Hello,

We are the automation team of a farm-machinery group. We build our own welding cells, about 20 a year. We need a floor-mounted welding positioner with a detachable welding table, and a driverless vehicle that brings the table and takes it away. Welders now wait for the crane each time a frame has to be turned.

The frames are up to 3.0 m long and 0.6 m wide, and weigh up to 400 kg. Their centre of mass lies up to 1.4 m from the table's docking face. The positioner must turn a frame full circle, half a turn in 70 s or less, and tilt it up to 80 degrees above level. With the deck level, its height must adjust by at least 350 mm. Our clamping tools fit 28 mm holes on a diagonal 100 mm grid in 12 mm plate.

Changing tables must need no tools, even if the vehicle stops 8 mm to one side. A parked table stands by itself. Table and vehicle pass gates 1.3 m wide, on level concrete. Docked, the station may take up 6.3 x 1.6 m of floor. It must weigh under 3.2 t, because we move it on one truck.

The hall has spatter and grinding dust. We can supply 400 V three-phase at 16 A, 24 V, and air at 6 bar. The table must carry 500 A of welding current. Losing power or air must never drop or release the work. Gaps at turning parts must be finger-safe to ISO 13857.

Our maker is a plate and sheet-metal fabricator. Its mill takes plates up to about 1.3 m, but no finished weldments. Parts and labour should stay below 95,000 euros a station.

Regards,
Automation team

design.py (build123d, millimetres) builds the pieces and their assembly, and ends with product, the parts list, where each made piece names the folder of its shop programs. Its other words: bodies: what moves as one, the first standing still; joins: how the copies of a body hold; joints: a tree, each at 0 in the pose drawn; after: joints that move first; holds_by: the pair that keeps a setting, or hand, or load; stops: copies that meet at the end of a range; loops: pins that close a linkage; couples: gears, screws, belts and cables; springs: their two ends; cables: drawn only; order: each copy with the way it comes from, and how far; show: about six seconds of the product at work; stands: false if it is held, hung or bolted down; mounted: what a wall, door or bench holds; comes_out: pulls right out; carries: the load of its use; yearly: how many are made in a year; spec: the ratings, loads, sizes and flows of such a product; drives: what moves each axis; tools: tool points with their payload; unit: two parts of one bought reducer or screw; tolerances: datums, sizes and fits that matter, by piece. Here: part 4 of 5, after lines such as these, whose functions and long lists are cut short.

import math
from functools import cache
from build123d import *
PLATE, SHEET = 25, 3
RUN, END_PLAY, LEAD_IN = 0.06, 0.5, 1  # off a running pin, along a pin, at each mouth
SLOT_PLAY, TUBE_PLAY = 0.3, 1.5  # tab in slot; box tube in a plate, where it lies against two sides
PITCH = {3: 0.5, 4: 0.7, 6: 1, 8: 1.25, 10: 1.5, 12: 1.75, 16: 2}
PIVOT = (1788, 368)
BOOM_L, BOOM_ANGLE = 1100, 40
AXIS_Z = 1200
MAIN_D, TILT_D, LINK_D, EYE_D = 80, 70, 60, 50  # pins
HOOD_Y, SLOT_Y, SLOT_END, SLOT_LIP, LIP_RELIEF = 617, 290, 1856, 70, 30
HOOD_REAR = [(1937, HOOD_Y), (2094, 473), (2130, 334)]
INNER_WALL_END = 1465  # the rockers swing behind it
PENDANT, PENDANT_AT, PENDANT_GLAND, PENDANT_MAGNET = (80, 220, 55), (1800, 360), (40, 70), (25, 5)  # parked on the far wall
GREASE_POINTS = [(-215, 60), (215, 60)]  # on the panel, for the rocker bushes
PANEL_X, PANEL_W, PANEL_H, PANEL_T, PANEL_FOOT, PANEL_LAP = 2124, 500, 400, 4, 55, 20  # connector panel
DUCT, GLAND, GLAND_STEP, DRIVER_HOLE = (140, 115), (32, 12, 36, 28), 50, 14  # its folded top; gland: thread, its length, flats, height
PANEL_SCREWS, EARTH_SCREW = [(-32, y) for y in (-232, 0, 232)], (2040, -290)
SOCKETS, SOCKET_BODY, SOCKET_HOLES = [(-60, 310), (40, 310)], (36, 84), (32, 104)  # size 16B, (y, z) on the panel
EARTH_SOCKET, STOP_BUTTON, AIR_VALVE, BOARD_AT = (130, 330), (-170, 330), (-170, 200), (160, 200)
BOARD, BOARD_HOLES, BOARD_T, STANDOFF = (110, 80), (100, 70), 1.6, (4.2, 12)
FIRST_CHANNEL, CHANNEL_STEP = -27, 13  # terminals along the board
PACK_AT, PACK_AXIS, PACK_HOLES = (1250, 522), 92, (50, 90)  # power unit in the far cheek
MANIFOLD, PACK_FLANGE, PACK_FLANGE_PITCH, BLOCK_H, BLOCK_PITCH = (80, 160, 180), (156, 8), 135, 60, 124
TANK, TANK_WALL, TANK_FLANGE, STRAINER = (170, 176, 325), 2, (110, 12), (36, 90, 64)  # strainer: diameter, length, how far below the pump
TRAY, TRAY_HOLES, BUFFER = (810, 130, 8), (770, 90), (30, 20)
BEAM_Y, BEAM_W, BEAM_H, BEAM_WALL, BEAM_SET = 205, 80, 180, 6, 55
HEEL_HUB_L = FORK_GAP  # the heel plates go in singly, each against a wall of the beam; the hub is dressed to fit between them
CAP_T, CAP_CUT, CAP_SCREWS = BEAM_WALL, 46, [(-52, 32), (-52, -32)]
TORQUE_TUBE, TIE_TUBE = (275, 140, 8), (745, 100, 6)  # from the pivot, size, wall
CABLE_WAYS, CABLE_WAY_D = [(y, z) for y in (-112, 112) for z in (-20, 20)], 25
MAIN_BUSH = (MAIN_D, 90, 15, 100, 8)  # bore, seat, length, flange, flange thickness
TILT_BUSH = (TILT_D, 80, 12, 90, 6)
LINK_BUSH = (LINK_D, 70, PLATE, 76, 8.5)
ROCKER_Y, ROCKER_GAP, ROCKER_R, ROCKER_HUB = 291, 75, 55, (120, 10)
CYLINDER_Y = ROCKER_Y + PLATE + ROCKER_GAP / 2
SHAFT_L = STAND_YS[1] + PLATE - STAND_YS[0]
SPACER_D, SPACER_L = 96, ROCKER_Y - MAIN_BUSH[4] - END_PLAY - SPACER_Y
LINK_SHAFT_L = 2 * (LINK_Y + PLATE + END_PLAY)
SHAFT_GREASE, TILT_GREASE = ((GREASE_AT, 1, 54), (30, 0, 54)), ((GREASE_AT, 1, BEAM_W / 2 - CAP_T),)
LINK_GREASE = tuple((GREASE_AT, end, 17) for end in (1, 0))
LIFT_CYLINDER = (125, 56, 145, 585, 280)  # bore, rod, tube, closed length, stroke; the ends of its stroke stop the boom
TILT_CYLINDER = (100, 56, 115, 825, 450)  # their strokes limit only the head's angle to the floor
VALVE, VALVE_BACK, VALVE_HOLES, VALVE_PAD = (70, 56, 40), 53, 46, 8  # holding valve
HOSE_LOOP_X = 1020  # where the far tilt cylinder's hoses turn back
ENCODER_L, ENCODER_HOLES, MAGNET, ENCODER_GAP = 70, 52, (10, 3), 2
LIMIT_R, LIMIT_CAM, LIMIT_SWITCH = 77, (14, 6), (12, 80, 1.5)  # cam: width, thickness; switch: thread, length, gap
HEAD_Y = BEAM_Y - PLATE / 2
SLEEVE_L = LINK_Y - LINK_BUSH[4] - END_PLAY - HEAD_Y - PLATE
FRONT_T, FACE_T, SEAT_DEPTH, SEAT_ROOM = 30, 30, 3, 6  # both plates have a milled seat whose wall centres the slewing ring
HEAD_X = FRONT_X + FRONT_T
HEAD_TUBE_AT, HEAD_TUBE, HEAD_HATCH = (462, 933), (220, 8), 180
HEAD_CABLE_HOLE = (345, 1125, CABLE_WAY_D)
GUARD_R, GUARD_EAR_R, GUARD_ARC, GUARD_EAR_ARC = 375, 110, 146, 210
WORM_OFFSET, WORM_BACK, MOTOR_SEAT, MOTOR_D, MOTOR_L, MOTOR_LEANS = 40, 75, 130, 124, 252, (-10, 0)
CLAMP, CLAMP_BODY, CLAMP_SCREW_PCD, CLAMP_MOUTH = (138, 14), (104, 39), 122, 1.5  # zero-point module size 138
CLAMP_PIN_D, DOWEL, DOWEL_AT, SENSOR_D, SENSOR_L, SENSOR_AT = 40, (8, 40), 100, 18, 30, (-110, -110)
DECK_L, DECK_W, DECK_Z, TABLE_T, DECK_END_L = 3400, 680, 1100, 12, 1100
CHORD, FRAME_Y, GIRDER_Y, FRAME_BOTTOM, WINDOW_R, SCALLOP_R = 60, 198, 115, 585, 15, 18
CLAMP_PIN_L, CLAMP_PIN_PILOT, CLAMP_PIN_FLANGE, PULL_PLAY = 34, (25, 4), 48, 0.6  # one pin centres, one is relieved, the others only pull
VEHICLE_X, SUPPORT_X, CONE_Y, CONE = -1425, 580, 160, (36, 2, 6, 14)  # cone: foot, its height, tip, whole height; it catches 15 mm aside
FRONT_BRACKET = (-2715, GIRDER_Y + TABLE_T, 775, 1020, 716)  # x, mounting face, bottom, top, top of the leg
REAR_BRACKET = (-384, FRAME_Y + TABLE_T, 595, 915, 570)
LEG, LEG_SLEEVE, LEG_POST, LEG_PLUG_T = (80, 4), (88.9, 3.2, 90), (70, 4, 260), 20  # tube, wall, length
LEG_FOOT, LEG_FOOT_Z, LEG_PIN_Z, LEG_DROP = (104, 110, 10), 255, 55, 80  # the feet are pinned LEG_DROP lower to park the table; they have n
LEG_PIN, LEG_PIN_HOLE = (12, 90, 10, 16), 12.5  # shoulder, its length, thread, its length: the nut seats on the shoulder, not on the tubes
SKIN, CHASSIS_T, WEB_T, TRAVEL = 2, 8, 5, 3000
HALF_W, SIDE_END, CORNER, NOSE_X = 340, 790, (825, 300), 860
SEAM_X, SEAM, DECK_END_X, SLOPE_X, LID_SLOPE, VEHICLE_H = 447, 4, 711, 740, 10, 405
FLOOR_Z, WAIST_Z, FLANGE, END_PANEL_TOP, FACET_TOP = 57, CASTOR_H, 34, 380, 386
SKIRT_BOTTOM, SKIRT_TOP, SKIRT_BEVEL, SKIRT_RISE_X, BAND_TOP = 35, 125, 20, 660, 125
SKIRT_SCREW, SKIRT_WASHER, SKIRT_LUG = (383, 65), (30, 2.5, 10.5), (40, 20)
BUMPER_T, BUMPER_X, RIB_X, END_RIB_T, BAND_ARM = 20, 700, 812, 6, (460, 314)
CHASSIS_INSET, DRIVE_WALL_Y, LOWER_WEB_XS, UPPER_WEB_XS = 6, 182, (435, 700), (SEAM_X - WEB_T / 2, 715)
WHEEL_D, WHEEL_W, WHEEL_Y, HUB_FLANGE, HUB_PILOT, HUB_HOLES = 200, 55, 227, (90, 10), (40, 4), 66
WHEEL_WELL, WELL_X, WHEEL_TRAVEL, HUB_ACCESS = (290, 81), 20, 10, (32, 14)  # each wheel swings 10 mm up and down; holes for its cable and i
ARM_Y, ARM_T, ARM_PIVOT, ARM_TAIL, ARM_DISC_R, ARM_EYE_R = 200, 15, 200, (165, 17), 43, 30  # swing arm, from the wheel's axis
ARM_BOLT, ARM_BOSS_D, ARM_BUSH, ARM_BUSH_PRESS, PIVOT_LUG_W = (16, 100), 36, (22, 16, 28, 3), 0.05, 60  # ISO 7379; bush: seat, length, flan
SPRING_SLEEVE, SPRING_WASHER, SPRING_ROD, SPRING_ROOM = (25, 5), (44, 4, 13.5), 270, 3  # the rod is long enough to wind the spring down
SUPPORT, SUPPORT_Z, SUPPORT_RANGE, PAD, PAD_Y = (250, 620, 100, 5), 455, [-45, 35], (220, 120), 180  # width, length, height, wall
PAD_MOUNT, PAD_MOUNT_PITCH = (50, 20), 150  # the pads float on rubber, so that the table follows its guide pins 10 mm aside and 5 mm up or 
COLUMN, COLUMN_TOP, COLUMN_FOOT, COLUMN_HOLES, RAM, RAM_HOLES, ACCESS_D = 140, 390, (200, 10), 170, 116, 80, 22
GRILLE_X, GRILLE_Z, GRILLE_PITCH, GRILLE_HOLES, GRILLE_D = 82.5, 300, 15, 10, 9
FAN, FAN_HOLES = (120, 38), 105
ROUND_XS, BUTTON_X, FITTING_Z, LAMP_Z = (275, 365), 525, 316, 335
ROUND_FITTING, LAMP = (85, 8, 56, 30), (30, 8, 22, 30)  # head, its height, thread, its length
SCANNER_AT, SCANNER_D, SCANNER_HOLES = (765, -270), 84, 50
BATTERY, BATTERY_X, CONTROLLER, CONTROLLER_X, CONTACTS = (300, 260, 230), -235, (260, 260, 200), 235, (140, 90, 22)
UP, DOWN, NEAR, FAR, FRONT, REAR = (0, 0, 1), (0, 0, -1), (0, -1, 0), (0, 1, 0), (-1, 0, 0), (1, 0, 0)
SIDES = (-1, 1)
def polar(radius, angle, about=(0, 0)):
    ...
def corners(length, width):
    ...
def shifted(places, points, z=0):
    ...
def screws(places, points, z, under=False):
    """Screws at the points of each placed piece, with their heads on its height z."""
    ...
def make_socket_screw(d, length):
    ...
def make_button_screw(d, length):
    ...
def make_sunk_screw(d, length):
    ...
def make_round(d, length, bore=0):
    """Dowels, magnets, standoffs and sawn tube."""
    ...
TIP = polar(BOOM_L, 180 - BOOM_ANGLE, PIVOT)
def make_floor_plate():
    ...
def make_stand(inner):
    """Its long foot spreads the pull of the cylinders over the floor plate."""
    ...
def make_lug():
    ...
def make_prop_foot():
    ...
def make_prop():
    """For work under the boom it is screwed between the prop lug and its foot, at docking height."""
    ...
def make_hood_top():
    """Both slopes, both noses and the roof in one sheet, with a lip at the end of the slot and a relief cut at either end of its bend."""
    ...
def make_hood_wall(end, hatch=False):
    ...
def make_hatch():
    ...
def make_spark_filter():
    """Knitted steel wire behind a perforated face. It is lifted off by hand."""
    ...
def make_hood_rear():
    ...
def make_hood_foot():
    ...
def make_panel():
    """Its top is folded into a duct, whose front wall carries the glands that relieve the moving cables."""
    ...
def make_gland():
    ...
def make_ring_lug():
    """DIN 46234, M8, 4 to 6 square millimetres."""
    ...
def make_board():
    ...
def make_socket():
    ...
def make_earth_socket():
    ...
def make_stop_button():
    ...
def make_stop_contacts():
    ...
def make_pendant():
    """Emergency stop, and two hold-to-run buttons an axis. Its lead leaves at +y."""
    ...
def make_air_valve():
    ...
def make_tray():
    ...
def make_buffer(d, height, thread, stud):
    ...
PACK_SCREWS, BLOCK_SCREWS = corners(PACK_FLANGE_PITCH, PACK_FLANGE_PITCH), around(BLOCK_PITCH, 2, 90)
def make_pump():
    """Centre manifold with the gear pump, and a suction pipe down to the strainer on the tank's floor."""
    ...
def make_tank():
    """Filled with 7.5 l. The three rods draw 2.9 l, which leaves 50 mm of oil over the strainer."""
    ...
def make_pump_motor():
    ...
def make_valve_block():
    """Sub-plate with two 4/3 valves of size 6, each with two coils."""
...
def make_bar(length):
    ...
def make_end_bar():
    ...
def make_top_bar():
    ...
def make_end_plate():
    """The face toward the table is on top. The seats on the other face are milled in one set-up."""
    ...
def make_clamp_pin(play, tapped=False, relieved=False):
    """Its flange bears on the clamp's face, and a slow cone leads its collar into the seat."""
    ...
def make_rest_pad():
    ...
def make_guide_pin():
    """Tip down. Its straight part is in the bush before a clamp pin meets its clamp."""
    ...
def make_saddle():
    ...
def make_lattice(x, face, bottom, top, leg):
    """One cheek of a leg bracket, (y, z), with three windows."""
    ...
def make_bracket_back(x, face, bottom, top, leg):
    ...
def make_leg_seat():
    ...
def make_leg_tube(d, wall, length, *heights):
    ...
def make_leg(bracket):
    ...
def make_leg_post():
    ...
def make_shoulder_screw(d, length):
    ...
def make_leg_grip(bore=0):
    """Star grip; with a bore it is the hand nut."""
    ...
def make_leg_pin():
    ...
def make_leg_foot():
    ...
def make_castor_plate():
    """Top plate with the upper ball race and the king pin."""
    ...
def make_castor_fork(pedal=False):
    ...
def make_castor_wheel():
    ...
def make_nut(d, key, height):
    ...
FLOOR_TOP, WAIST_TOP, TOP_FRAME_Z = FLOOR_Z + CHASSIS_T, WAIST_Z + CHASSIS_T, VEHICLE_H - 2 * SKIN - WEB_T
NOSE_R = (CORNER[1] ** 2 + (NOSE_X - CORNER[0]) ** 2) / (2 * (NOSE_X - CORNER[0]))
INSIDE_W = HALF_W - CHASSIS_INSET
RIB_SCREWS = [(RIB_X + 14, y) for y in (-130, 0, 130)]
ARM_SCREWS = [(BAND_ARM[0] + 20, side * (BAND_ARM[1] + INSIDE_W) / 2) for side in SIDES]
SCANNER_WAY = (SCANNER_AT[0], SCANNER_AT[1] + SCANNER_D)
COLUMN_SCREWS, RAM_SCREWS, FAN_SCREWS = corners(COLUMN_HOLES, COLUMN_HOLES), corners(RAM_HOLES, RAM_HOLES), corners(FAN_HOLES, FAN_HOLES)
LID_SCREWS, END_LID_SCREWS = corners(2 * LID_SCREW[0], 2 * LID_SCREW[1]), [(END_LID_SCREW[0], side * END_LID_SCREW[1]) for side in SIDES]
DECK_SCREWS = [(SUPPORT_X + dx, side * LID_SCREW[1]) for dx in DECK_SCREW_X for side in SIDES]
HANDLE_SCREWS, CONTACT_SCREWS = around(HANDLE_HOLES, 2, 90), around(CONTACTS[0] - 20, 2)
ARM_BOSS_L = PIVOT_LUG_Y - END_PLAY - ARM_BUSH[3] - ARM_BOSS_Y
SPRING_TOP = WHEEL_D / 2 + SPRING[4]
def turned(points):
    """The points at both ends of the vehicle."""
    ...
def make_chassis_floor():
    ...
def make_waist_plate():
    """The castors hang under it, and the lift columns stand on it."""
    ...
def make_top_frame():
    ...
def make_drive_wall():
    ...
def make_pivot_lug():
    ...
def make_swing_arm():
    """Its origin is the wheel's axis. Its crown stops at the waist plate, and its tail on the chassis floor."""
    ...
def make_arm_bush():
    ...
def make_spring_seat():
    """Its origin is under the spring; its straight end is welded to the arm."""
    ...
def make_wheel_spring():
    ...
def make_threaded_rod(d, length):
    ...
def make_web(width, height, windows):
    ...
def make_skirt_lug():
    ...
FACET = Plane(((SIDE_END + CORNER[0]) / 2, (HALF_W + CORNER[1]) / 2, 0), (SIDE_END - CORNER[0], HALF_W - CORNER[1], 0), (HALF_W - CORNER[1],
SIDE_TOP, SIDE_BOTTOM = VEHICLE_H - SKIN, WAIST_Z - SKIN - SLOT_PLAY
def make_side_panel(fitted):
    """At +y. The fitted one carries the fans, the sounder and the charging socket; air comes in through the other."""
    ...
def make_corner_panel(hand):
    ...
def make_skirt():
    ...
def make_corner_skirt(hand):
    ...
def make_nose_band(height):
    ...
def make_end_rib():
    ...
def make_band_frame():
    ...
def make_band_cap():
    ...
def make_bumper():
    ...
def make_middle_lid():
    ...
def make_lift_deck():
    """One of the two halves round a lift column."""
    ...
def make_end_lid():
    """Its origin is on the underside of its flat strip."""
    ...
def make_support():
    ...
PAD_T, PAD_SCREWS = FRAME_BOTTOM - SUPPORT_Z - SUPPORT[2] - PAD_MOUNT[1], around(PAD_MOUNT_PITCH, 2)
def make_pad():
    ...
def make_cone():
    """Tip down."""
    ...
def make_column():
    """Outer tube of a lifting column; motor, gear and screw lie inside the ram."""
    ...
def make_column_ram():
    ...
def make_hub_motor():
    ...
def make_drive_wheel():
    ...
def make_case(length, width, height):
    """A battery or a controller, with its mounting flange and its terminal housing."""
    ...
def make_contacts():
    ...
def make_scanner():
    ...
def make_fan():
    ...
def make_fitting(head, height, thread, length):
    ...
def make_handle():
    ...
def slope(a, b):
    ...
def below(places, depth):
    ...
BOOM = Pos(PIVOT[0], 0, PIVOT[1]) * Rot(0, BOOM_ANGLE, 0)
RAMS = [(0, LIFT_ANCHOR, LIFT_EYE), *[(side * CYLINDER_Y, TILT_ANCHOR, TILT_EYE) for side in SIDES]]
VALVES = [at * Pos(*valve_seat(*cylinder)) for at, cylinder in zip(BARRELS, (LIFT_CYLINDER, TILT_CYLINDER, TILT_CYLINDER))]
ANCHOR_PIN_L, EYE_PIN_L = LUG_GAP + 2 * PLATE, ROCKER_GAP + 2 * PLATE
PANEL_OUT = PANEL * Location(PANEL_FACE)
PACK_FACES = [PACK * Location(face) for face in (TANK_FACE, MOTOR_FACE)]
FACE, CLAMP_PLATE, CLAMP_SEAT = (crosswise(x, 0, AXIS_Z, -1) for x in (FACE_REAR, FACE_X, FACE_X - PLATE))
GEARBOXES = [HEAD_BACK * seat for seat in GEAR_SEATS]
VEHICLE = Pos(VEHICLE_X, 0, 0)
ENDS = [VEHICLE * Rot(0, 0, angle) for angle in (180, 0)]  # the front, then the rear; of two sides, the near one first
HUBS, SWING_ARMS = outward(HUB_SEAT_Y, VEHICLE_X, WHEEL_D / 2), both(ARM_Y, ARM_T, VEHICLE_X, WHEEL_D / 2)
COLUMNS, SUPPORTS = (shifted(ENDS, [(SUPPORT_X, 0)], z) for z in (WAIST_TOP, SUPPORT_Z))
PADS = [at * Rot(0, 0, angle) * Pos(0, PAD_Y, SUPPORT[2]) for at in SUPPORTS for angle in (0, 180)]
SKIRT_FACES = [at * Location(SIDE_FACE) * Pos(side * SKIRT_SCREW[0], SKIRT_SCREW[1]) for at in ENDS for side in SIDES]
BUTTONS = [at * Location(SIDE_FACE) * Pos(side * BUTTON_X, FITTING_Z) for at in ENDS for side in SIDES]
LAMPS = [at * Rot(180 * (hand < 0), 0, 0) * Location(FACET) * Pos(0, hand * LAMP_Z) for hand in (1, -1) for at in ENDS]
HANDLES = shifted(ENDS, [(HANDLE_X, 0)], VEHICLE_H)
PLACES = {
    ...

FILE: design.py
    "Button contacts": below(BUTTONS, SKIN),
    "Signal lamp": LAMPS,
    "Lamp nut": screws(LAMPS, [(0, 0)], -SKIN, under=True),
    "End panel": shifted(ENDS, [(NOSE_X - NOSE_R, 0)], SIDE_BOTTOM + 2 * SKIN),
    "End rib": shifted(ENDS, [(0, 0)], WAIST_TOP),
    "Rib screw": screws(ENDS, RIB_SCREWS, WAIST_TOP + END_RIB_T),
    "Skirt": ENDS,
    "Skirt washer": SKIRT_FACES,
    "Skirt screw": shifted(SKIRT_FACES, [(0, 0)], SKIRT_WASHER[1]),
    "Left corner skirt": ENDS,
    "Right corner skirt": ENDS,
    "End band": shifted(ENDS, [(NOSE_X - NOSE_R, 0)], FLOOR_TOP),
    "Band frame": shifted(ENDS, [(0, 0)], FLOOR_TOP),
    "Band cap": shifted(ENDS, [(0, 0)], BAND_TOP - SKIN),
    "Bumper": shifted(ENDS, [(0, 0)], FLOOR_Z - BUMPER_T),
    "Bumper screw": screws(ENDS, RIB_SCREWS, FLOOR_Z - BUMPER_T, under=True),
    "Band screw": screws(ENDS, ARM_SCREWS, FLOOR_Z, under=True),
    "Middle lid": shifted([VEHICLE], [(0, 0)], SIDE_TOP),
    "Lid handle": HANDLES,
    "Handle screw": screws(HANDLES, HANDLE_SCREWS, 3),
    "Handle nut": screws(HANDLES, HANDLE_SCREWS, -SKIN, under=True),
    "Lift deck": [at * Pos(SUPPORT_X, 0, SIDE_TOP) * Rot(0, 0, angle) for angle in (0, 180) for at in ENDS],
    "End lid": shifted(ENDS, [(0, 0)], SIDE_TOP),
    "Lid screw": screws([VEHICLE], LID_SCREWS + turned(DECK_SCREWS + END_LID_SCREWS), VEHICLE_H),
    "Support": [at * Pos(0, 0, SUPPORT[2] / 2) * Rot(0, 0, 90) for at in SUPPORTS],
    "Support screw": screws(SUPPORTS, RAM_SCREWS, SUPPORT[3]),
    "Pad mount": shifted(PADS, PAD_SCREWS),
    "Support pad": shifted(PADS, [(0, 0)], PAD_MOUNT[1]),
    "Pad screw": screws(PADS, PAD_SCREWS, PAD_MOUNT[1] + PAD_T),
    "Locating cone": screws(PADS, [(0, CONE_Y - PAD_Y)], PAD_MOUNT[1] + PAD_T + CONE[3], under=True),
}

if __name__ == "__main__":
    assembly = Compound(children=[
        *[at * make_floor_plate() for at in PLACES["Floor plate"]],  # Floor plate
        *[at * make_stand(inner=True) for at in PLACES["Inner stand"]],  # Inner stand
        *[at * make_stand(inner=False) for at in PLACES["Outer stand"]],  # Outer stand
        *[at * make_lug() for at in PLACES["Lug"]],  # Lug
        *[at * make_prop_foot() for at in PLACES["Prop foot"]],  # Prop foot
        *[at * make_prop() for at in PLACES["Service prop"]],  # Service prop
        *[at * make_socket_screw(16, 35) for at in PLACES["Prop screw"]],  # Prop screw
        *[at * make_hood_top() for at in PLACES["Hood top"]],  # Hood top
        *[at * make_hood_wall(HOOD_REAR[0][0]) for at in PLACES["Outer wall"]],  # Outer wall
        *[at * make_hood_wall(HOOD_REAR[0][0], hatch=True) for at in PLACES["Hatch wall"]],  # Hatch wall
        *[at * make_hatch() for at in PLACES["Hatch"]],  # Hatch
        *[at * make_button_screw(4, 8) for at in PLACES["Hatch screw"]],  # Hatch screw

        *[at * make_pendant() for at in PLACES["Pendant"]],  # Pendant
        *[at * make_round(*PENDANT_MAGNET) for at in PLACES["Pendant magnet"]],  # Pendant magnet
        *[at * make_spark_filter() for at in PLACES["Spark filter"]],  # Spark filter
        *[at * make_round(*PENDANT_MAGNET) for at in PLACES["Filter magnet"]],  # Filter magnet
        *[at * make_hood_wall(INNER_WALL_END) for at in PLACES["Inner wall"]],  # Inner wall
        *[at * make_hood_rear() for at in PLACES["Rear wall"]],  # Rear wall
        *[at * make_hood_foot() for at in PLACES["Hood foot"]],  # Hood foot
        *[at * make_button_screw(8, 20) for at in PLACES["Hood screw"]],  # Hood screw
        *[at * make_panel() for at in PLACES["Connector panel"]],  # Connector panel
        *[at * make_socket_screw(8, 16) for at in PLACES["Panel screw"]],  # Panel screw
        *[at * make_socket_screw(8, 16) for at in PLACES["Earth screw"]],  # Earth screw
        *[at * make_ring_lug() for at in PLACES["Earth lug"]],  # Earth lug
        *[at * make_gland() for at in PLACES["Cable gland"]],  # Cable gland
        *[at * make_nut(GLAND[0], 41, 7) for at in PLACES["Gland nut"]],  # Gland nut
        *[at * make_socket() for at in PLACES["Socket"]],  # Socket
        *[at * make_earth_socket() for at in PLACES["Earth socket"]],  # Earth socket
        *[at * make_socket_screw(4, 8) for at in PLACES["Socket screw"]],  # Socket screw
        *[at * make_stop_button() for at in PLACES["Stop button"]],  # Stop button
        *[at * make_stop_contacts() for at in PLACES["Stop contacts"]],  # Stop contacts
        *[at * make_air_valve() for at in PLACES["Air valve"]],  # Air valve
        *[at * make_socket_screw(4, 12) for at in PLACES["Air valve screw"]],  # Air valve screw
        *[at * make_round(*STANDOFF, 3) for at in PLACES["Standoff"]],  # Standoff
        *[at * make_board() for at in PLACES["Valve board"]],  # Valve board
        *[at * make_socket_screw(3, 6) for at in PLACES["Board screw"]],  # Board screw
        *[at * make_buffer(*BUFFER, 8, 20) for at in PLACES["Rubber mount"]],  # Rubber mount
        *[at * make_tray() for at in PLACES["Pump tray"]],  # Pump tray
        *[at * make_socket_screw(8, 16) for at in PLACES["Tray screw"]],  # Tray screw
        *[at * make_socket_screw(8, 20) for at in PLACES["Pump screw"]],  # Pump screw
        *[at * make_pump() for at in PLACES["Pump"]],  # Pump
        *[at * make_tank() for at in PLACES["Oil tank"]],  # Oil tank
        *[at * make_pump_motor() for at in PLACES["Pump motor"]],  # Pump motor
        *[at * make_socket_screw(8, 100) for at in PLACES["Pack screw"]],  # Pack screw
        *[at * make_valve_block() for at in PLACES["Valve block"]],  # Valve block
        *[at * make_socket_screw(8, 70) for at in PLACES["Block screw"]],  # Block screw
        *[at * make_barrel(*LIFT_CYLINDER) for at in PLACES["Lift barrel"]],  # Lift barrel
        *[at * make_rod(*LIFT_CYLINDER) for at in PLACES["Lift rod"]],  # Lift rod
        *[at * make_barrel(*TILT_CYLINDER) for at in PLACES["Tilt barrel"]],  # Tilt barrel
        *[at * make_rod(*TILT_CYLINDER) for at in PLACES["Tilt rod"]],  # Tilt rod
        *[at * make_holding_valve() for at in PLACES["Holding valve"]],  # Holding valve
        *[at * make_socket_screw(8, 50) for at in PLACES["Valve screw"]],  # Valve screw
        *[at * make_pin(MAIN_D, SHAFT_L, lead_in=LEAD_IN / 2, grease=SHAFT_GREASE) for at in PLACES["Main shaft"]],  # Main shaft
        *[at * make_spacer(SPACER_D, SPACER_L, MAIN_D) for at in PLACES["Shaft spacer"]],  # Shaft spacer
        *[at * make_pin(EYE_D, ANCHOR_PIN_L) for at in PLACES["Anchor pin"]],  # Anchor pin
        *[at * make_pin(EYE_D, EYE_PIN_L) for at in PLACES["Eye pin"]],  # Eye pin
        *[at * make_link_stud() for at in PLACES["Link stud"]],  # Link stud
        *[at * make_keeper() for at in PLACES["Keeper"]],  # Keeper
        *[at * make_sunk_screw(6, 20) for at in PLACES["Keeper screw"]],  # Keeper screw
        *[at * make_nipple() for at in PLACES["Grease nipple"]],  # Grease nipple
        *[at * make_nipple(height=14) for at in PLACES["Grease fitting"]],  # Grease fitting
        *[at * make_nipple(shank=16) for at in PLACES["Remote nipple"]],  # Remote nipple
        *[at * make_beam() for at in PLACES["Beam"]],  # Beam
        *[at * make_fork_plate(TILT_D, tapped=True) for at in PLACES["Fork plate"]],  # Fork plate
        *[at * make_fork_plate(MAIN_BUSH[1]) for at in PLACES["Heel plate"]],  # Heel plate
        *[at * make_round(ROCKER_HUB[0], HEEL_HUB_L, ROCKER_HUB[0] - 2 * ROCKER_HUB[1]) for at in PLACES["Heel hub"]],  # Heel hub
        *[at * make_cross_tube(*TORQUE_TUBE[1:]) for at in PLACES["Torque tube"]],  # Torque tube
        *[at * make_cross_tube(*TIE_TUBE[1:]) for at in PLACES["Tie tube"]],  # Tie tube
        *[at * make_cable_bush() for at in PLACES["Boom cable bush"]],  # Boom cable bush
        *[at * make_lift_lever() for at in PLACES["Lift lever"]],  # Lift lever
        *[at * make_prop_lug() for at in PLACES["Prop lug"]],  # Prop lug
        *[at * make_bush(*MAIN_BUSH) for at in PLACES["Boom bush"]],  # Boom bush
        *[at * make_pin(TILT_D, BEAM_W - 2 * CAP_T, tapped_ends=2, grease=TILT_GREASE) for at in PLACES["Tilt pin"]],  # Tilt pin
        *[at * make_fork_cap() for at in PLACES["Fork cap"]],  # Fork cap
        *[at * make_sunk_screw(6, 20) for at in PLACES["Cap screw"]],  # Cap screw
        *[at * make_encoder() for at in PLACES["Encoder"]],  # Encoder
        *[at * make_socket_screw(6, 12) for at in PLACES["Encoder screw"]],  # Encoder screw
        *[at * make_round(*MAGNET) for at in PLACES["Encoder magnet"]],  # Encoder magnet
        *[at * make_encoder_bracket() for at in PLACES["Encoder bracket"]],  # Encoder bracket
        *[at * make_socket_screw(6, 16) for at in PLACES["Bracket screw"]],  # Bracket screw
        *[at * make_limit_cam() for at in PLACES["Limit cam"]],  # Limit cam
        *[at * make_proximity_switch(*LIMIT_SWITCH[:2]) for at in PLACES["Limit switch"]],  # Limit switch
        *[at * make_rocker_plate(crank=True) for at in PLACES["Rocker crank"]],  # Rocker crank
        *[at * make_rocker_plate(crank=False) for at in PLACES["Rocker arm"]],  # Rocker arm
        *[at * make_round(ROCKER_HUB[0], ROCKER_GAP, ROCKER_HUB[0] - 2 * ROCKER_HUB[1]) for at in PLACES["Rocker hub"]],  # Rocker hub
        *[at * make_bush(*MAIN_BUSH) for at in PLACES["Rocker bush"]],  # Rocker bush
        *[at * make_link() for at in PLACES["Link"]],  # Link
        *[at * make_bush(*LINK_BUSH) for at in PLACES["Link bush"]],  # Link bush
        *[at * make_pin(LINK_D, LINK_SHAFT_L, tapped_ends=2, lead_in=LEAD_IN / 2, grease=LINK_GREASE) for at in PLACES["Link shaft"]],  # Link shaft
        *[at * make_spacer(LINK_BUSH[3], SLEEVE_L, LINK_D) for at in PLACES["Link sleeve"]],  # Link sleeve
        *[at * make_link_washer() for at in PLACES["Link washer"]],  # Link washer
        *[at * make_sunk_screw(6, 20) for at in PLACES["Washer screw"]],  # Washer screw
        *[at * make_head_side() for at in PLACES["Head side"]],  # Head side
        *[at * make_round(HEAD_TUBE[0], 2 * HEAD_Y, HEAD_TUBE[0] - 2 * HEAD_TUBE[1]) for at in PLACES["Head tube"]],  # Head tube
        *[at * make_bush(*TILT_BUSH) for at in PLACES["Head bush"]],  # Head bush
        *[at * make_cable_bush() for at in PLACES["Head cable bush"]],  # Head cable bush
        *[at * make_front_plate() for at in PLACES["Front plate"]],  # Front plate
        *[at * make_socket_screw(12, 40) for at in PLACES["Front screw"]],  # Front screw
        *[at * make_round(*DOWEL) for at in PLACES["Front dowel"]],  # Front dowel
        *[at * make_cover() for at in PLACES["Side cover"]],  # Side cover
        *[at * make_sunk_screw(6, 20) for at in PLACES["Cover screw"]],  # Cover screw
        *[at * make_cover_tab() for at in PLACES["Cover tab"]],  # Cover tab
        *[at * make_guard_face() for at in PLACES["Guard face"]],  # Guard face
        *[at * make_guard_rim(GUARD_R, GUARD_ARC) for at in PLACES["Ring guard"]],  # Ring guard
        *[at * make_guard_rim(GUARD_EAR_R, GUARD_EAR_ARC) for at in PLACES["Pinion guard"]],  # Pinion guard
        *[at * make_guard_post() for at in PLACES["Guard post"]],  # Guard post
        *[at * make_socket_screw(8, 45) for at in PLACES["Guard screw"]],  # Guard screw
        *[at * make_gearbox() for at in PLACES["Gearbox"]],  # Gearbox
        *[at * make_gearbox_output() for at in PLACES["Gearbox output"]],  # Gearbox output
        *[at * make_motor() for at in PLACES["Rotation motor"]],  # Rotation motor
        *[at * make_motor_rotor() for at in PLACES["Motor rotor"]],  # Motor rotor
        *[at * make_socket_screw(12, 40) for at in PLACES["Gearbox screw"]],  # Gearbox screw
        *[at * make_pinion() for at in PLACES["Pinion"]],  # Pinion
        *[at * make_pinion_washer() for at in PLACES["Pinion washer"]],  # Pinion washer
        *[at * make_button_screw(10, 20) for at in PLACES["Pinion screw"]],  # Pinion screw
        *[at * make_inner_ring() for at in PLACES["Inner ring"]],  # Inner ring
        *[at * make_outer_ring() for at in PLACES["Geared ring"]],  # Geared ring
        *[at * make_socket_screw(16, 70) for at in PLACES["Ring screw"]],  # Ring screw
        *[at * make_union_stator() for at in PLACES["Union stator"]],  # Union stator
        *[at * make_union_rotor() for at in PLACES["Union rotor"]],  # Union rotor
        *[at * make_socket_screw(6, 25) for at in PLACES["Union screw"]],  # Union screw
        *[at * make_brush() for at in PLACES["Earth brush"]],  # Earth brush
        *[at * make_socket_screw(6, 25) for at in PLACES["Brush screw"]],  # Brush screw
        *[at * make_faceplate() for at in PLACES["Faceplate"]],  # Faceplate
        *[at * make_socket_screw(16, 35) for at in PLACES["Face screw"]],  # Face screw
        *[at * make_sunk_screw(6, 40) for at in PLACES["Rotor screw"]],  # Rotor screw
        *[at * make_earth_ring() for at in PLACES["Earth ring"]],  # Earth ring
        *[at * make_sunk_screw(6, 20) for at in PLACES["Earth ring screw"]],  # Earth ring screw
        *[at * make_round(*DOWEL) for at in PLACES["Dowel"]],  # Dowel
        *[at * make_clamp_plate() for at in PLACES["Clamp plate"]],  # Clamp plate
        *[at * make_socket_screw(16, 30) for at in PLACES["Clamp plate screw"]],  # Clamp plate screw
        *[at * make_clamp() for at in PLACES["Clamp"]],  # Clamp
        *[at * make_socket_screw(8, 16) for at in PLACES["Clamp screw"]],  # Clamp screw
        *[at * make_proximity_switch(SENSOR_D, SENSOR_L) for at in PLACES["Table sensor"]],  # Table sensor
        *[at * make_earth_contact() for at in PLACES["Earth contact"]],  # Earth contact
        *[at * make_guide_bush() for at in PLACES["Guide bush"]],  # Guide bush
        *[at * make_end_plate() for at in PLACES["End plate"]],  # End plate
        *[at * make_clamp_pin(PULL_PLAY, tapped=True) for at in PLACES["Clamp pin"]],  # Clamp pin
        *[at * make_sunk_screw(16, 45) for at in PLACES["Clamp pin screw"]],  # Clamp pin screw
        *[at * make_clamp_pin(RUN) for at in PLACES["Centring pin"]],  # Centring pin
        *[at * make_clamp_pin(RUN, relieved=True) for at in PLACES["Diamond pin"]],  # Diamond pin
        *[at * make_clamp_pin(PULL_PLAY) for at in PLACES["Pull pin"]],  # Pull pin
        *[at * make_socket_screw(12, 45) for at in PLACES["Pull pin screw"]],  # Pull pin screw
        *[at * make_rest_pad() for at in PLACES["Rest pad"]],  # Rest pad
        *[at * make_guide_pin() for at in PLACES["Guide pin"]],  # Guide pin
        *[at * make_socket_screw(12, 40) for at in PLACES["End screw"]],  # End screw
        *[at * make_round(*DOWEL) for at in PLACES["End dowel"]],  # End dowel
        *[at * make_top_bar() for at in PLACES["Top bar"]],  # Top bar
        *[at * make_end_bar() for at in PLACES["End bar"]],  # End bar
        *[at * make_side_frame() for at in PLACES["Side frame"]],  # Side frame
        *[at * make_girder() for at in PLACES["Nose girder"]],  # Nose girder
        *[at * make_bar(2 * FRAME_Y) for at in PLACES["Cross bar"]],  # Cross bar
        *[at * make_bar(2 * GIRDER_Y) for at in PLACES["Nose bar"]],  # Nose bar
        *[at * make_socket_screw(12, 30) for at in PLACES["Frame screw"]],  # Frame screw
        *[at * make_saddle() for at in PLACES["Saddle"]],  # Saddle
        *[at * make_rib() for at in PLACES["Deck rib"]],  # Deck rib
        *[at * make_deck(0, DECK_END_L) for at in PLACES["End deck"]],  # End deck
        *[at * make_deck(DECK_END_L, DECK_L - 2 * DECK_END_L) for at in PLACES["Middle deck"]],  # Middle deck
        *[at * make_lattice(*FRONT_BRACKET) for at in PLACES["Front cheek"]],  # Front cheek
        *[at * make_lattice(*REAR_BRACKET) for at in PLACES["Rear cheek"]],  # Rear cheek
        *[at * make_bracket_back(*FRONT_BRACKET) for at in PLACES["Front back plate"]],  # Front back plate
        *[at * make_bracket_back(*REAR_BRACKET) for at in PLACES["Rear back plate"]],  # Rear back plate
        *[at * make_leg_seat() for at in PLACES["Leg seat"]],  # Leg seat
        *[at * make_socket_screw(12, 20) for at in PLACES["Leg bracket screw"]],  # Leg bracket screw
        *[at * make_leg(FRONT_BRACKET) for at in PLACES["Front leg"]],  # Front leg
        *[at * make_leg(REAR_BRACKET) for at in PLACES["Rear leg"]],  # Rear leg
        *[at * make_round(LEG[0] - 2 * LEG[1] - SLOT_PLAY, LEG_PLUG_T, 16) for at in PLACES["Leg plug"]],  # Leg plug
        *[at * make_socket_screw(16, 30) for at in PLACES["Leg screw"]],  # Leg screw
        *[at * make_leg_foot() for at in PLACES["Leg foot"]],  # Leg foot
        *[at * make_leg_post() for at in PLACES["Leg post"]],  # Leg post
        *[at * make_leg_tube(*LEG_SLEEVE, LEG_PIN_Z) for at in PLACES["Leg sleeve"]],  # Leg sleeve
        *[at * make_leg_pin() for at in PLACES["Leg pin"]],  # Leg pin
        *[at * make_leg_grip(LEG_PIN[2]) for at in PLACES["Leg nut"]],  # Leg nut
        *[at * make_button_screw(6, 10) for at in PLACES["Leg stop screw"]],  # Leg stop screw
        *[at * make_castor_plate() for at in PLACES["Brake castor plate"]],  # Brake castor plate
        *[at * make_castor_fork(pedal=True) for at in PLACES["Brake castor fork"]],  # Brake castor fork
        *[at * make_castor_wheel() for at in PLACES["Brake castor wheel"]],  # Brake castor wheel
        *[at * make_castor_plate() for at in PLACES["Castor plate"]],  # Castor plate
        *[at * make_castor_fork() for at in PLACES["Castor fork"]],  # Castor fork
        *[at * make_castor_wheel() for at in PLACES["Castor wheel"]],  # Castor wheel
        *[at * make_socket_screw(8, 12) for at in PLACES["Castor screw"]],  # Castor screw
        *[at * make_chassis_floor() for at in PLACES["Chassis floor"]],  # Chassis floor
        *[at * make_waist_plate() for at in PLACES["Waist plate"]],  # Waist plate
        *[at * make_top_frame() for at in PLACES["Top frame"]],  # Top frame
        *[at * make_drive_wall() for at in PLACES["Drive wall"]],  # Drive wall
        *[at * make_pivot_lug() for at in PLACES["Pivot lug"]],  # Pivot lug
        *[at * make_web(2 * (DRIVE_WALL_Y + CHASSIS_T), WAIST_Z - FLOOR_TOP, 2) for at in PLACES["Lower web"]],  # Lower web
        *[at * make_web(2 * INSIDE_W - 20, TOP_FRAME_Z - WAIST_TOP, 3) for at in PLACES["Upper web"]],  # Upper web
        *[at * make_skirt_lug() for at in PLACES["Skirt lug"]],  # Skirt lug
        *[at * make_cable_bush() for at in PLACES["Chassis cable bush"]],  # Chassis cable bush
        *[at * make_hub_motor() for at in PLACES["Hub motor"]],  # Hub motor
        *[at * make_drive_wheel() for at in PLACES["Drive wheel"]],  # Drive wheel
        *[at * make_socket_screw(8, 25) for at in PLACES["Hub screw"]],  # Hub screw
        *[at * make_swing_arm() for at in PLACES["Swing arm"]],  # Swing arm
        *[at * make_spacer(ARM_BOSS_D, ARM_BOSS_L, ARM_BUSH[0]) for at in PLACES["Arm boss"]],  # Arm boss
        *[at * make_arm_bush() for at in PLACES["Arm bush"]],  # Arm bush
        *[at * make_shoulder_screw(*ARM_BOLT) for at in PLACES["Arm bolt"]],  # Arm bolt
        *[at * make_nut(12, 18, 12) for at in PLACES["Arm nut"]],  # Arm nut
        *[at * make_spring_seat() for at in PLACES["Spring seat"]],  # Spring seat
        *[at * make_wheel_spring() for at in PLACES["Wheel spring"]],  # Wheel spring
        *[at * make_round(SPRING_SLEEVE[0], SPRING_TOP - FLOOR_TOP, SPRING_SLEEVE[0] - 2 * SPRING_SLEEVE[1]) for at in PLACES["Spring sleeve"]],  # Spring sleeve
        *[at * make_round(*SPRING_WASHER) for at in PLACES["Spring washer"]],  # Spring washer
        *[at * make_threaded_rod(12, SPRING_ROD) for at in PLACES["Spring rod"]],  # Spring rod
        *[at * make_nut(12, 18, 12) for at in PLACES["Spring nut"]],  # Spring nut
        *[at * make_column() for at in PLACES["Lift column"]],  # Lift column
        *[at * make_column_ram() for at in PLACES["Column ram"]],  # Column ram
        *[at * make_socket_screw(8, 20) for at in PLACES["Column screw"]],  # Column screw
        *[at * make_case(*BATTERY) for at in PLACES["Battery"]],  # Battery
        *[at * make_case(*CONTROLLER) for at in PLACES["Vehicle controller"]],  # Vehicle controller
        *[at * make_socket_screw(6, 12) for at in PLACES["Case screw"]],  # Case screw
        *[at * make_contacts() for at in PLACES["Charging contacts"]],  # Charging contacts
        *[at * make_socket_screw(6, 16) for at in PLACES["Contact screw"]],  # Contact screw
        *[at * make_scanner() for at in PLACES["Scanner"]],  # Scanner
        *[at * make_sunk_screw(6, 16) for at in PLACES["Scanner screw"]],  # Scanner screw
        *[at * make_side_panel(fitted=True) for at in PLACES["Fan panel"]],  # Fan panel
        *[at * make_side_panel(fitted=False) for at in PLACES["Inlet panel"]],  # Inlet panel
        *[at * make_corner_panel(1) for at in PLACES["Left corner panel"]],  # Left corner panel
        *[at * make_corner_panel(-1) for at in PLACES["Right corner panel"]],  # Right corner panel
        *[at * make_fan() for at in PLACES["Fan"]],  # Fan
        *[at * make_button_screw(4, 10) for at in PLACES["Fan screw"]],  # Fan screw
        *[at * make_fitting(*ROUND_FITTING) for at in PLACES["Sounder"]],  # Sounder
        *[at * make_fitting(*ROUND_FITTING) for at in PLACES["Charging socket"]],  # Charging socket
        *[at * make_nut(ROUND_FITTING[2], 70, 8) for at in PLACES["Fitting nut"]],  # Fitting nut
        *[at * make_stop_button() for at in PLACES["Halt button"]],  # Halt button
        *[at * make_stop_button() for at in PLACES["Vehicle stop button"]],  # Vehicle stop button
        *[at * make_stop_contacts() for at in PLACES["Button contacts"]],  # Button contacts
        *[at * make_fitting(*LAMP) for at in PLACES["Signal lamp"]],  # Signal lamp
        *[at * make_nut(LAMP[2], 27, 6) for at in PLACES["Lamp nut"]],  # Lamp nut
        *[at * make_nose_band(END_PANEL_TOP - SIDE_BOTTOM - 2 * SKIN) for at in PLACES["End panel"]],  # End panel
        *[at * make_end_rib() for at in PLACES["End rib"]],  # End rib
        *[at * make_socket_screw(6, 16) for at in PLACES["Rib screw"]],  # Rib screw
        *[at * make_skirt() for at in PLACES["Skirt"]],  # Skirt
        *[at * make_round(*SKIRT_WASHER) for at in PLACES["Skirt washer"]],  # Skirt washer
        *[at * make_button_screw(10, 20) for at in PLACES["Skirt screw"]],  # Skirt screw
        *[at * make_corner_skirt(1) for at in PLACES["Left corner skirt"]],  # Left corner skirt
        *[at * make_corner_skirt(-1) for at in PLACES["Right corner skirt"]],  # Right corner skirt
        *[at * make_nose_band(BAND_TOP - FLOOR_TOP) for at in PLACES["End band"]],  # End band
        *[at * make_band_frame() for at in PLACES["Band frame"]],  # Band frame
        *[at * make_band_cap() for at in PLACES["Band cap"]],  # Band cap
        *[at * make_bumper() for at in PLACES["Bumper"]],  # Bumper
        *[at * make_socket_screw(6, 35) for at in PLACES["Bumper screw"]],  # Bumper screw
        *[at * make_socket_screw(6, 16) for at in PLACES["Band screw"]],  # Band screw
        *[at * make_middle_lid() for at in PLACES["Middle lid"]],  # Middle lid
        *[at * make_handle() for at in PLACES["Lid handle"]],  # Lid handle
        *[at * make_sunk_screw(4, 10) for at in PLACES["Handle screw"]],  # Handle screw
        *[at * make_nut(4, 7, 3.2) for at in PLACES["Handle nut"]],  # Handle nut
        *[at * make_lift_deck() for at in PLACES["Lift deck"]],  # Lift deck
        *[at * make_end_lid() for at in PLACES["End lid"]],  # End lid
        *[at * make_button_screw(4, 10) for at in PLACES["Lid screw"]],  # Lid screw
        *[at * make_support() for at in PLACES["Support"]],  # Support
        *[at * make_socket_screw(10, 20) for at in PLACES["Support screw"]],  # Support screw
        *[at * make_buffer(*PAD_MOUNT, 10, 10) for at in PLACES["Pad mount"]],  # Pad mount
        *[at * make_pad() for at in PLACES["Support pad"]],  # Support pad
        *[at * make_sunk_screw(10, 20) for at in PLACES["Pad screw"]],  # Pad screw
        *[at * make_cone() for at in PLACES["Locating cone"]],  # Locating cone
    ])


# ---------------------------------------------------------------- product
def made(folder, material, finish):
    return {"folder": folder, "material": material, "finish": finish}


def bought(name, material, finish, grams, tapped=()):
    return {"bought": name, "material": material, "finish": finish, "grams": grams, "threads": list(tapped)}


def threads(d, points, start, end, male=False, pitch=None, face=Plane.XY):
    return [{"male": male, "d": d, "pitch": pitch or PITCH[d], "from": list(face.from_local_coords((x, y, start))), "to": list(face.from_local_coords((x, y, end)))} for x, y in points]


def each(*names):
    """All copies of these pieces; a name with its number stands for itself."""
    return [copy for name in names for copy in ([f"{name}-{k + 1}" for k in range(len(PLACES[name]))] if name in PLACES else [name])]


def some(name, *numbers):
    return [f"{name}-{k}" for k in numbers]


def keeper(k):
    return [f"Keeper-{k}", *some("Keeper screw", 3 * k - 2, 3 * k - 1, 3 * k)]


def washer(k):
    return [f"Grease nipple-{k + 4}", f"Link washer-{k}", *some("Washer screw", 2 * k - 1, 2 * k)]


def valve(k):
    return [f"Holding valve-{k}", *some("Valve screw", 2 * k - 1, 2 * k)]


def castor_part(part, k):
    """Castors 1 to 4 are the table's, 5 to 8 the vehicle's."""
    return f"Brake castor {part}-{k}" if k <= 4 else f"Castor {part}-{k - 4}"


def castor_mount(k):
    return [castor_part("plate", k), *some("Castor screw", *range(4 * k - 3, 4 * k + 1))]


def castor(k):
    """Steps that screw a castor on from below."""
    return [put(DOWN, 160, *[castor_part(part, k) for part in ("plate", "fork", "wheel")]), *drive(15, *castor_mount(k)[1:])]


def joined(how, names, *others):
    """Each copy with each of the others."""
    return [[a, b, how] for a in each(names) for b in each(*others)]


def paired(how, name, other):
    """Each copy with the other piece's copy of the same turn."""
    hosts = each(other)
    return [[copy, hosts[k % len(hosts)], how] for k, copy in enumerate(each(name))]


def put(way, travel, *names):
    return {"put": each(*names), "from": list(way), "travel": travel}


def drive(travel, *names):
    """Steps for copies that come in along their own z: heads and tops outermost. At a negative travel they come in from below."""
    steps = []
    for copies in map(each, names):
        ways = {}
        for copy in copies:
            name, _, k = copy.rpartition("-")
            way = PLACES[name][int(k) - 1].z_axis.direction * math.copysign(1, travel)
            ways.setdefault(tuple(round(v, 6) for v in way), []).append(copy)
        steps += [put(way, abs(travel), *group) for way, group in ways.items()]
    return steps


def group(name, first, *steps):
    return {"group": name, "steps": [{"put": each(*first)}, *steps]}


def hinge(name, on, moves, at, axis=FAR, **more):
    return {"name": name, "type": "hinge", "on": on, "moves": moves, "at": list(at), "axis": list(axis), **more}


def pin(point, y=0):
    return [point[0], y, point[1]]


def ram(name, k, cylinder):
    """A cylinder's two joints: the barrel swings on the base, the rod slides in it."""
    y, anchor, eye = RAMS[k]
    out, (dx, dz) = math.dist(anchor, eye) - cylinder[3], polar(1, slope(anchor, eye))
    return [hinge(f"{name} swing", "base", f"{name} barrel", pin(anchor, y), range=[-7, 3]),
            {"name": f"{name} stroke", "type": "slide", "on": f"{name} barrel", "moves": f"{name} rod", "at": pin(eye, y), "axis": [dx, 0, dz], "range": [-out, cylinder[4] - out]}]


def cable(d, finish, **runs):
    """A cable along straight runs with rounded corners. The runs are named for the bodies that carry them."""
    stops = [(body.replace("_", " "), Vector(p)) for body, points in runs.items() for p in points]
    legs = [b - a for (_, a), (_, b) in zip(stops, stops[1:])]
    room = [leg.length * (0.9 if k in (0, len(legs) - 1) else 0.48) for k, leg in enumerate(legs)]
    through = [[*stops[0], legs[0]]]
    for k, ((body, at), come, go) in enumerate(zip(stops[1:], legs, legs[1:])):
        back = min(5 * d * math.tan(math.radians(come.get_angle(go)) / 2) + d, *room[k:k + 2])
        through += [[body, at - come.normalized() * back, come], [body, at + go.normalized() * back, go]]
    return {"d": d, "finish": finish, "through": [[body, list(at), list(way.normalized())] for body, at, way in [*through, [*stops[-1], legs[-1]]]]}


def points_on(place, *points):
    return [(place * Pos(*p)).position for p in points]


def through_gland(y, level, base):
    """Along the duct and out through one of its glands."""
    z = PIVOT[1] + level * GLAND_STEP / 2
    return [*base, (DUCT_LANE, y, z), (PANEL_X - DUCT[0] - 90, y, z)]


def up_the_boom(d, side, level, offset, base, head):
    """Close by the pivot, through both cross tubes and across the tilt axis. It slides in the bushes, and the bow between the tubes is its slack."""
    y, z, lane = side * CABLE_WAYS[-1][0] + offset, level * CABLE_WAYS[-1][1], side * 40 - 15 + offset
    boom = [(0, y, 1.7 * z), (-140, y, z), (-TORQUE_TUBE[0] - 140, y, z), (-530, side * 30 + offset, z), (100 - TIE_TUBE[0], y, z), (-TIE_TUBE[0] - 110, y, z), (120 - BOOM_L, lane, 20 + z / 2)]
    head = [(TIP[0] - 120, lane, TIP[1] + z / 2), (HEAD_TUBE_AT[0] + 50, lane, TIP[1] - 6 + z / 2), *head]
    return cable(d, BLACK, base=through_gland(y, level, base), boom=points_on(BOOM, *boom), head=head)


def from_socket(k, height, reach=55):
    y, z = SOCKETS[k][0], PLATE + SOCKETS[k][1] + height
    return [(PANEL_X - 14, y, z), (PANEL_X - 14 - reach, y, z)]


def along_the_far_cheek(d, y):
    """Out of the duct's far end, over the rocker, down behind the outer stand and forward on the floor plate."""
    return [(2035, y - 45, DUCT_TOP), (1950, y, PLATE + d / 2), (1720, y, PLATE + d / 2)]


def motor_cable(k, side):
    x, z, _ = HEAD_CABLE_HOLE
    gland = points_on(GEARBOXES[k - 1], *[(-WORM_OFFSET, MOTOR_SEAT + 42 - drop, WORM_BACK + 105) for drop in (150, 0)])
    return up_the_boom(11, side, 1, -4, from_socket(0, 10 * side - 20), [(x, side * 70, z), (x, side * 300, z), *gland])


def into_union(y, rise, face):
    return [(face + 70 + rise, y, TIP[1] + 10 + rise), (face + 45 + rise, y, AXIS_Z + rise), (face, y, AXIS_Z + rise)]


def in_groove(start, end, aside, end_r=CLAMP_BODY[0] / 2):
    """A line in one of the faceplate's grooves, from the union or from a clamp to the next."""
    a, b = Vector(*start, FACE_T - 8), Vector(*end, FACE_T - 8)
    way = (b - a).normalized()
    beside = way.rotate(Axis.Z, 90) * aside
    first = [a + way * CLAMP_BODY[0] / 2] if any(start) else [a + way * 14 - Vector(0, 0, a.Z), a + way * 14]
    return cable(4, BLACK, table=points_on(FACE, *[p + beside for p in (*first, b - way * end_r)]))


def oil_hose(k, body, lane, *valve):
    """Hose k of four that leave the valve block, drop behind the far tilt cylinder and cross the floor."""
    row, column = divmod(k, 2)
    x, z, y = PACK_AT[0] - 27 + 18 * k, BLOCK_Z + 5, 394 + 16 * row
    drop, top = 1519 + 16 * column, 360 + 16 * column
    return cable(14, BLACK, base=[(x, BLOCK_FACE, z), (x, 335, z), (x + 125, y, top), (drop, y, top), (drop, y, PLATE + 8), *lane], **{body: valve})


def looped_hose(side):
    """From the valve block's front, over the tank and back along the far tilt cylinder. The loop takes the cylinder's swing."""
    y, z, turn = PACK_AT[1] - 10 * side, BLOCK_Z + 12, HOSE_LOOP_X + 15 * side
    return cable(14, BLACK, base=[(PACK_AT[0] - MANIFOLD[0] / 2, y, z), (turn, y, z), (turn, CYLINDER_Y + 20 * side, z - 35)],
                 far_tilt_barrel=points_on(VALVES[2], *[(-VALVE[0] / 2 - x, 20 * side, 8) for x in (110, 0)]))


def in_vehicle(d, *points, at=VEHICLE, finish="black rubber"):
    return cable(d, finish, vehicle=points_on(at, *points))


def from_controller(d, y, *points):
    """From the controller's terminal housing."""
    return in_vehicle(d, (CONTROLLER_X, y, CONTROLLER_TOP), (CONTROLLER_X, y, LOOM_Z), *points)


BLACK, RED, GREEN = "black rubber", "red plastic", "green plastic"
BLOCK_FACE, BLOCK_Z = PACK_AT[1] - MANIFOLD[1] / 2 + 8, PLATE + BUFFER[1] + TRAY[2] + MANIFOLD[2] + BLOCK_H / 2
BATTERY_TOP, CONTROLLER_TOP, LOOM_Z = FLOOR_TOP + BATTERY[2] + 10, FLOOR_TOP + CONTROLLER[2] + 20, 345
BOARD_X, BOARD_TOP, BOARD_BOTTOM = PANEL_X - STANDOFF[1] - 7, PLATE + BOARD_AT[1] + BOARD[1] / 2 - 1, PLATE + BOARD_AT[1] - BOARD[1] / 2 + 1
COIL_TERMINALS = [BOARD_AT[0] - FIRST_CHANNEL - k * CHANNEL_STEP for k in range(6)]
UNION_BACK, DUCT_LANE, DUCT_TOP = HEAD_X + 115, PANEL_X - 69, PLATE + PANEL_H - 20
AIR_Z, STOP_Z, EARTH_Z, BRUSH_Z = PLATE + AIR_VALVE[1], PLATE + STOP_BUTTON[1], PLATE + EARTH_SOCKET[1], AXIS_Z + BRUSHES[0][1]
PENDANT_Z = PLATE + PENDANT_GLAND[1]
CABLES = [
    # 400 V: the rotation motors with their brakes, and the pump
    motor_cable(1, -1), motor_cable(2, 1),
    cable(12, BLACK, base=[*from_socket(0, 30, 45), (2075, 60, DUCT_TOP), *along_the_far_cheek(12, 540), (1680, 540, 235), (PACK_AT[0] + 245, 540, 235)]),
    # protective earth
    cable(5, GREEN, base=[*from_socket(0, -38, 30), (2060, -260, 200), (EARTH_SCREW[0] + 45, EARTH_SCREW[1], PLATE + 3), (EARTH_SCREW[0] + 16, EARTH_SCREW[1], PLATE + 3)]),

    # welding earth, 120 square millimetres, and 70 on to the second brush
    up_the_boom(20, 1, -1, 0, [(PANEL_X - 18, EARTH_SOCKET[0], EARTH_Z)], [(330, BRUSHES[1][0], BRUSH_Z + 6), (HEAD_X + 24, BRUSHES[1][0], BRUSH_Z)]),
    cable(16, BLACK, head=[(HEAD_X + 15, y - math.copysign(10, y), BRUSH_Z) for y, _ in BRUSHES]),
    # 24 V: sensors, pendant, stop button, valves and their board
    up_the_boom(7, 1, 1, 6, from_socket(1, 30), into_union(10, 0, UNION_BACK)),
    cable(6, BLACK, head=[(TIP[0], -120, TIP[1] + 18), (TIP[0], -120, TIP[1] + 50), (TIP[0] - 150, -110, TIP[1] + 50), *into_union(-10, 0, UNION_BACK)]),
    cable(6, BLACK, head=[*points_on(PLACES["Limit switch"][0], *[(0, 0, -LIMIT_SWITCH[1] - z) for z in (0, 22)]), (TIP[0] - 150, -56, TIP[1] + 30), *into_union(-10, 10, UNION_BACK)]),
    in_groove((0, 0), SENSOR_AT, 0, SENSOR_D / 2), *[in_groove(*run, 0) for run in AIR_RUNS],
    cable(9, BLACK, base=[*from_socket(1, -5, 40), (2070, PENDANT_GLAND[0], PENDANT_Z), (PANEL_X + 75, PENDANT_GLAND[0], PENDANT_Z), (PANEL_X + 75, 400, PENDANT_Z),
                          (1960, HOOD_Y + 30, PENDANT_Z), (PENDANT_AT[0], HOOD_Y + 30, PENDANT_Z), (PENDANT_AT[0], HOOD_Y + 30, PENDANT_AT[1] - PENDANT[1] / 2)]),
    cable(6, BLACK, base=[*from_socket(1, 0, 60), (2060, -90, 300), (2106, AIR_VALVE[0] - 22, 300), (2106, AIR_VALVE[0] - 22, AIR_Z + 65)]),
    cable(5, BLACK, base=[*from_socket(1, 20, 35), (2085, 240, DUCT_TOP), *along_the_far_cheek(5, 520), (1670, 520, 300), (1600, 598, 300), (PACK_AT[0] - 60, 598, 300),
                          *points_on(PACK_FACES[0], *[(x, -TANK[1] / 2 - z, 60) for x, z in ((-40, 45), (-40, 25))])]),
    cable(6, BLACK, base=[*through_gland(-106, 1, from_socket(1, -25, 40)), (1880, -100, 290)], boom=points_on(BOOM, (45, -100, 0), (18, -100, 0))),
    cable(6, BLACK, base=[*from_socket(1, 10, 75), (2035, STOP_BUTTON[0], STOP_Z), (PANEL_X - PANEL_T - 40, STOP_BUTTON[0], STOP_Z)]),
    *[cable(7, BLACK, base=[*from_socket(1, height, 25), (2085, 60, 130 - 12 * k), (BOARD_X, y, 130 - 12 * k), (BOARD_X, y, BOARD_BOTTOM)])
      for k, (height, y) in enumerate(((-36, BOARD_AT[0] - 5), (-10, BOARD_AT[0] + 38)))],
    *[cable(5, BLACK, base=[(BOARD_X, y, BOARD_TOP), (BOARD_X, y, 300), (2085, 240, DUCT_TOP), *along_the_far_cheek(5, 490 + 6 * k), (1670, 490 + 6 * k, BLOCK_Z + 112),
                            *[(PACK_AT[0] + 70 * end, PACK_AT[1] + 28 * side, BLOCK_Z + z) for z in (112, 77)]])
      for k, (y, (side, end)) in enumerate(zip(COIL_TERMINALS, corners(2, 2)))],
    *[cable(4, BLACK, base=[(BOARD_X, y, BOARD_TOP), (BOARD_X, y, 285), (2088 - 5 * k, 80, 283), (2088 - 5 * k, -90, 283), (2106, AIR_VALVE[0] + 20, 280 - 8 * k)])
      for k, y in enumerate(COIL_TERMINALS[4:])],
    # air: to open the clamps, and to boost them
    *[up_the_boom(8, -1, -1, 4.5 * side, [(x, AIR_VALVE[0] + 11 * side, AIR_Z) for x in (PANEL_X - PANEL_T - 24, DUCT_LANE)],
                  into_union(-35, 8 * side, HEAD_X + 75)) for side in SIDES],
    *[in_groove(*run, 7 * side) for run in AIR_RUNS for side in SIDES],
    # grease, from the panel to the outer ends of the main shafts
    *[cable(4, BLACK, base=[*points_on(PANEL_OUT, (*at, -16), (*at, -45)), (2070, side * 470, PLATE + at[1]), *points_on(fitting, (0, 0, 45), (0, 0, 14))])
      for side, at, fitting in zip(SIDES, GREASE_POINTS, PLACES["Grease fitting"])],
    # oil
    *[looped_hose(side) for side in SIDES],
    *[oil_hose(k, "lift_barrel", [(1514 + 16 * k, y, PLATE + 8) for y in (280, 110)], *points_on(VALVES[0], *[(-20 + 40 * k, y, 20) for y in (110, VALVE[1] / 2)])) for k in (0, 1)],
    *[oil_hose(2 + k, "near_tilt_barrel", [(1482 + 16 * k, y, PLATE + z) for y, z in ((280, 8), (125, 8), (110, 225), (-110, 225), (-125, 8), (-480, 8))],
               *points_on(VALVES[1], *[(-20 + 40 * k, -y, 20) for y in (125, VALVE[1] / 2)])) for k in (0, 1)],
    # vehicle, 48 V: battery, charging, wheels and lift columns
    *[in_vehicle(10, (BATTERY_X + 30, y, BATTERY_TOP), (-60, y, BATTERY_TOP), (60, y, CONTROLLER_TOP - 10), (CONTROLLER_X - 30, y, CONTROLLER_TOP - 10), finish=finish) for y, finish in ((-40, RED), (40, BLACK))],
    in_vehicle(14, (0, 0, FLOOR_Z), (0, 0, 200), (CONTROLLER_X - CONTROLLER[0] / 2, 0, 200)),
    in_vehicle(12, (CONTROLLER_X + 30, -90, CONTROLLER_TOP - 10), (ROUND_XS[1], -90, FITTING_Z), (ROUND_XS[1], ROUND_FITTING[3] - HALF_W, FITTING_Z)),
    *[cable(10, BLACK, vehicle=points_on(VEHICLE, *[(x, side * 80, WHEEL_D / 2) for x in (CONTROLLER_X - CONTROLLER[0] / 2, 0)]), **{f"{hand}_arm": points_on(hub, (0, 0, -HUB_PILOT[1]))})
      for side, hand, hub in zip(SIDES, ("near", "far"), HUBS)],
    *[from_controller(8, 10 * end, (end * (SUPPORT_X - COLUMN / 2), 10 * end, LOOM_Z)) for end in SIDES],
    # vehicle, 24 V: scanners, stop buttons, lamps, fans and sounder
    *[from_controller(6, -25 * end, *[(end * x, end * y, z) for x, y, z in ((400, -180, LOOM_Z), (*SCANNER_WAY, LOOM_Z), (*SCANNER_WAY, 100), (SCANNER_AT[0], SCANNER_AT[1] + SCANNER_D / 2, 100))]) for end in SIDES],
    *[from_controller(5, side * (55 + 5 * end), (end * 400, side * 215, LOOM_Z), (end * BUTTON_X, side * 215, FITTING_Z), (end * BUTTON_X, side * (HALF_W - SKIN - 40), FITTING_Z)) for end, side in corners(2, 2)],
    *[from_controller(4, side * (40 + 4 * end), (end * 400, side * 200, LOOM_Z + 10), (end * 730, side * 235, LOOM_Z + 10),
                      *[(end * p.X, side * p.Y, p.Z) for p in points_on(Location(FACET), (0, LAMP_Z, -LAMP[3] - 30), (0, LAMP_Z, -LAMP[3]))]) for end, side in corners(2, 2)],
    *[from_controller(4, -75 + 4 * side, (side * GRILLE_X, -230, LOOM_Z + 12), (side * GRILLE_X, FAN[1] + SKIN - HALF_W, GRILLE_Z + FAN[0] / 2 - 1)) for side in SIDES],
    from_controller(4, -90, (ROUND_XS[0], -240, FITTING_Z), (ROUND_XS[0], ROUND_FITTING[3] - HALF_W, FITTING_Z)),
]
PUMP_THREADS = [*threads(8, corners(*PACK_HOLES), 0, 16), *threads(8, BLOCK_SCREWS, MANIFOLD[2], MANIFOLD[2] - 13)]
LIFT_RAM = "hydraulic cylinder 125/56 x 280, cushioned, maintenance-free eye ends for 50 mm pins, 250 bar"
TILT_RAM = "hydraulic cylinder 100/56 x 450, cushioned, maintenance-free eye ends for 50 mm pins, 250 bar"
GEAR_MOTOR = "worm and planetary gearbox 420:1 with IEC 63 brake motor, 400 V 0.25 kW 1380 rpm, brake 24 V 4 N m"
SLEWING_RING = "four-point slewing bearing 440 x 684 x 73, sealed, with centring diameters, outer gear module 6, 112 teeth, 60 kN m"
ROTARY_UNION = "rotary union, 2 air ways, with 6-way slip ring 24 V 2 A and absolute encoder; its flange floats 0.5 mm in rubber bushes"
ALONG_BOOM = (*polar(1, 180 - BOOM_ANGLE)[:1], 0, polar(1, 180 - BOOM_ANGLE)[1])
BACK_BOOM = tuple(-v for v in ALONG_BOOM)
HANDS = (("near", 1, NEAR), ("far", 2, FAR))
CASTOR = "swivel castor with a black fork, 125 mm polyurethane wheel, 350 kg"
BRAKE_CASTOR = "swivel castor with total lock and a black fork, 125 mm polyurethane wheel, 350 kg"
LOCK_NUT = "all-metal prevailing torque nut M12, 18 x 12"
ARM_SWING = [-math.degrees(math.asin((WHEEL_D / 2 - ARM_TAIL[1] - FLOOR_TOP) / (ARM_PIVOT + ARM_TAIL[0]))), math.degrees(math.asin(WHEEL_TRAVEL / ARM_PIVOT))]
CLAMP_PINS = ["Clamp pin", "Centring pin", "Diamond pin", "Pull pin"]
HUB_DRIVE = "wheel hub drive, 200 x 55 polyurethane, brushless motor 48 V 500 W, planetary gear 16:1, brake, encoder, 500 kg"
LIFT_COLUMN = "electric linear actuator, lifting column, 48 V 250 W, 8000 N, 12 mm/s, stroke 80, self-locking screw, end switches"
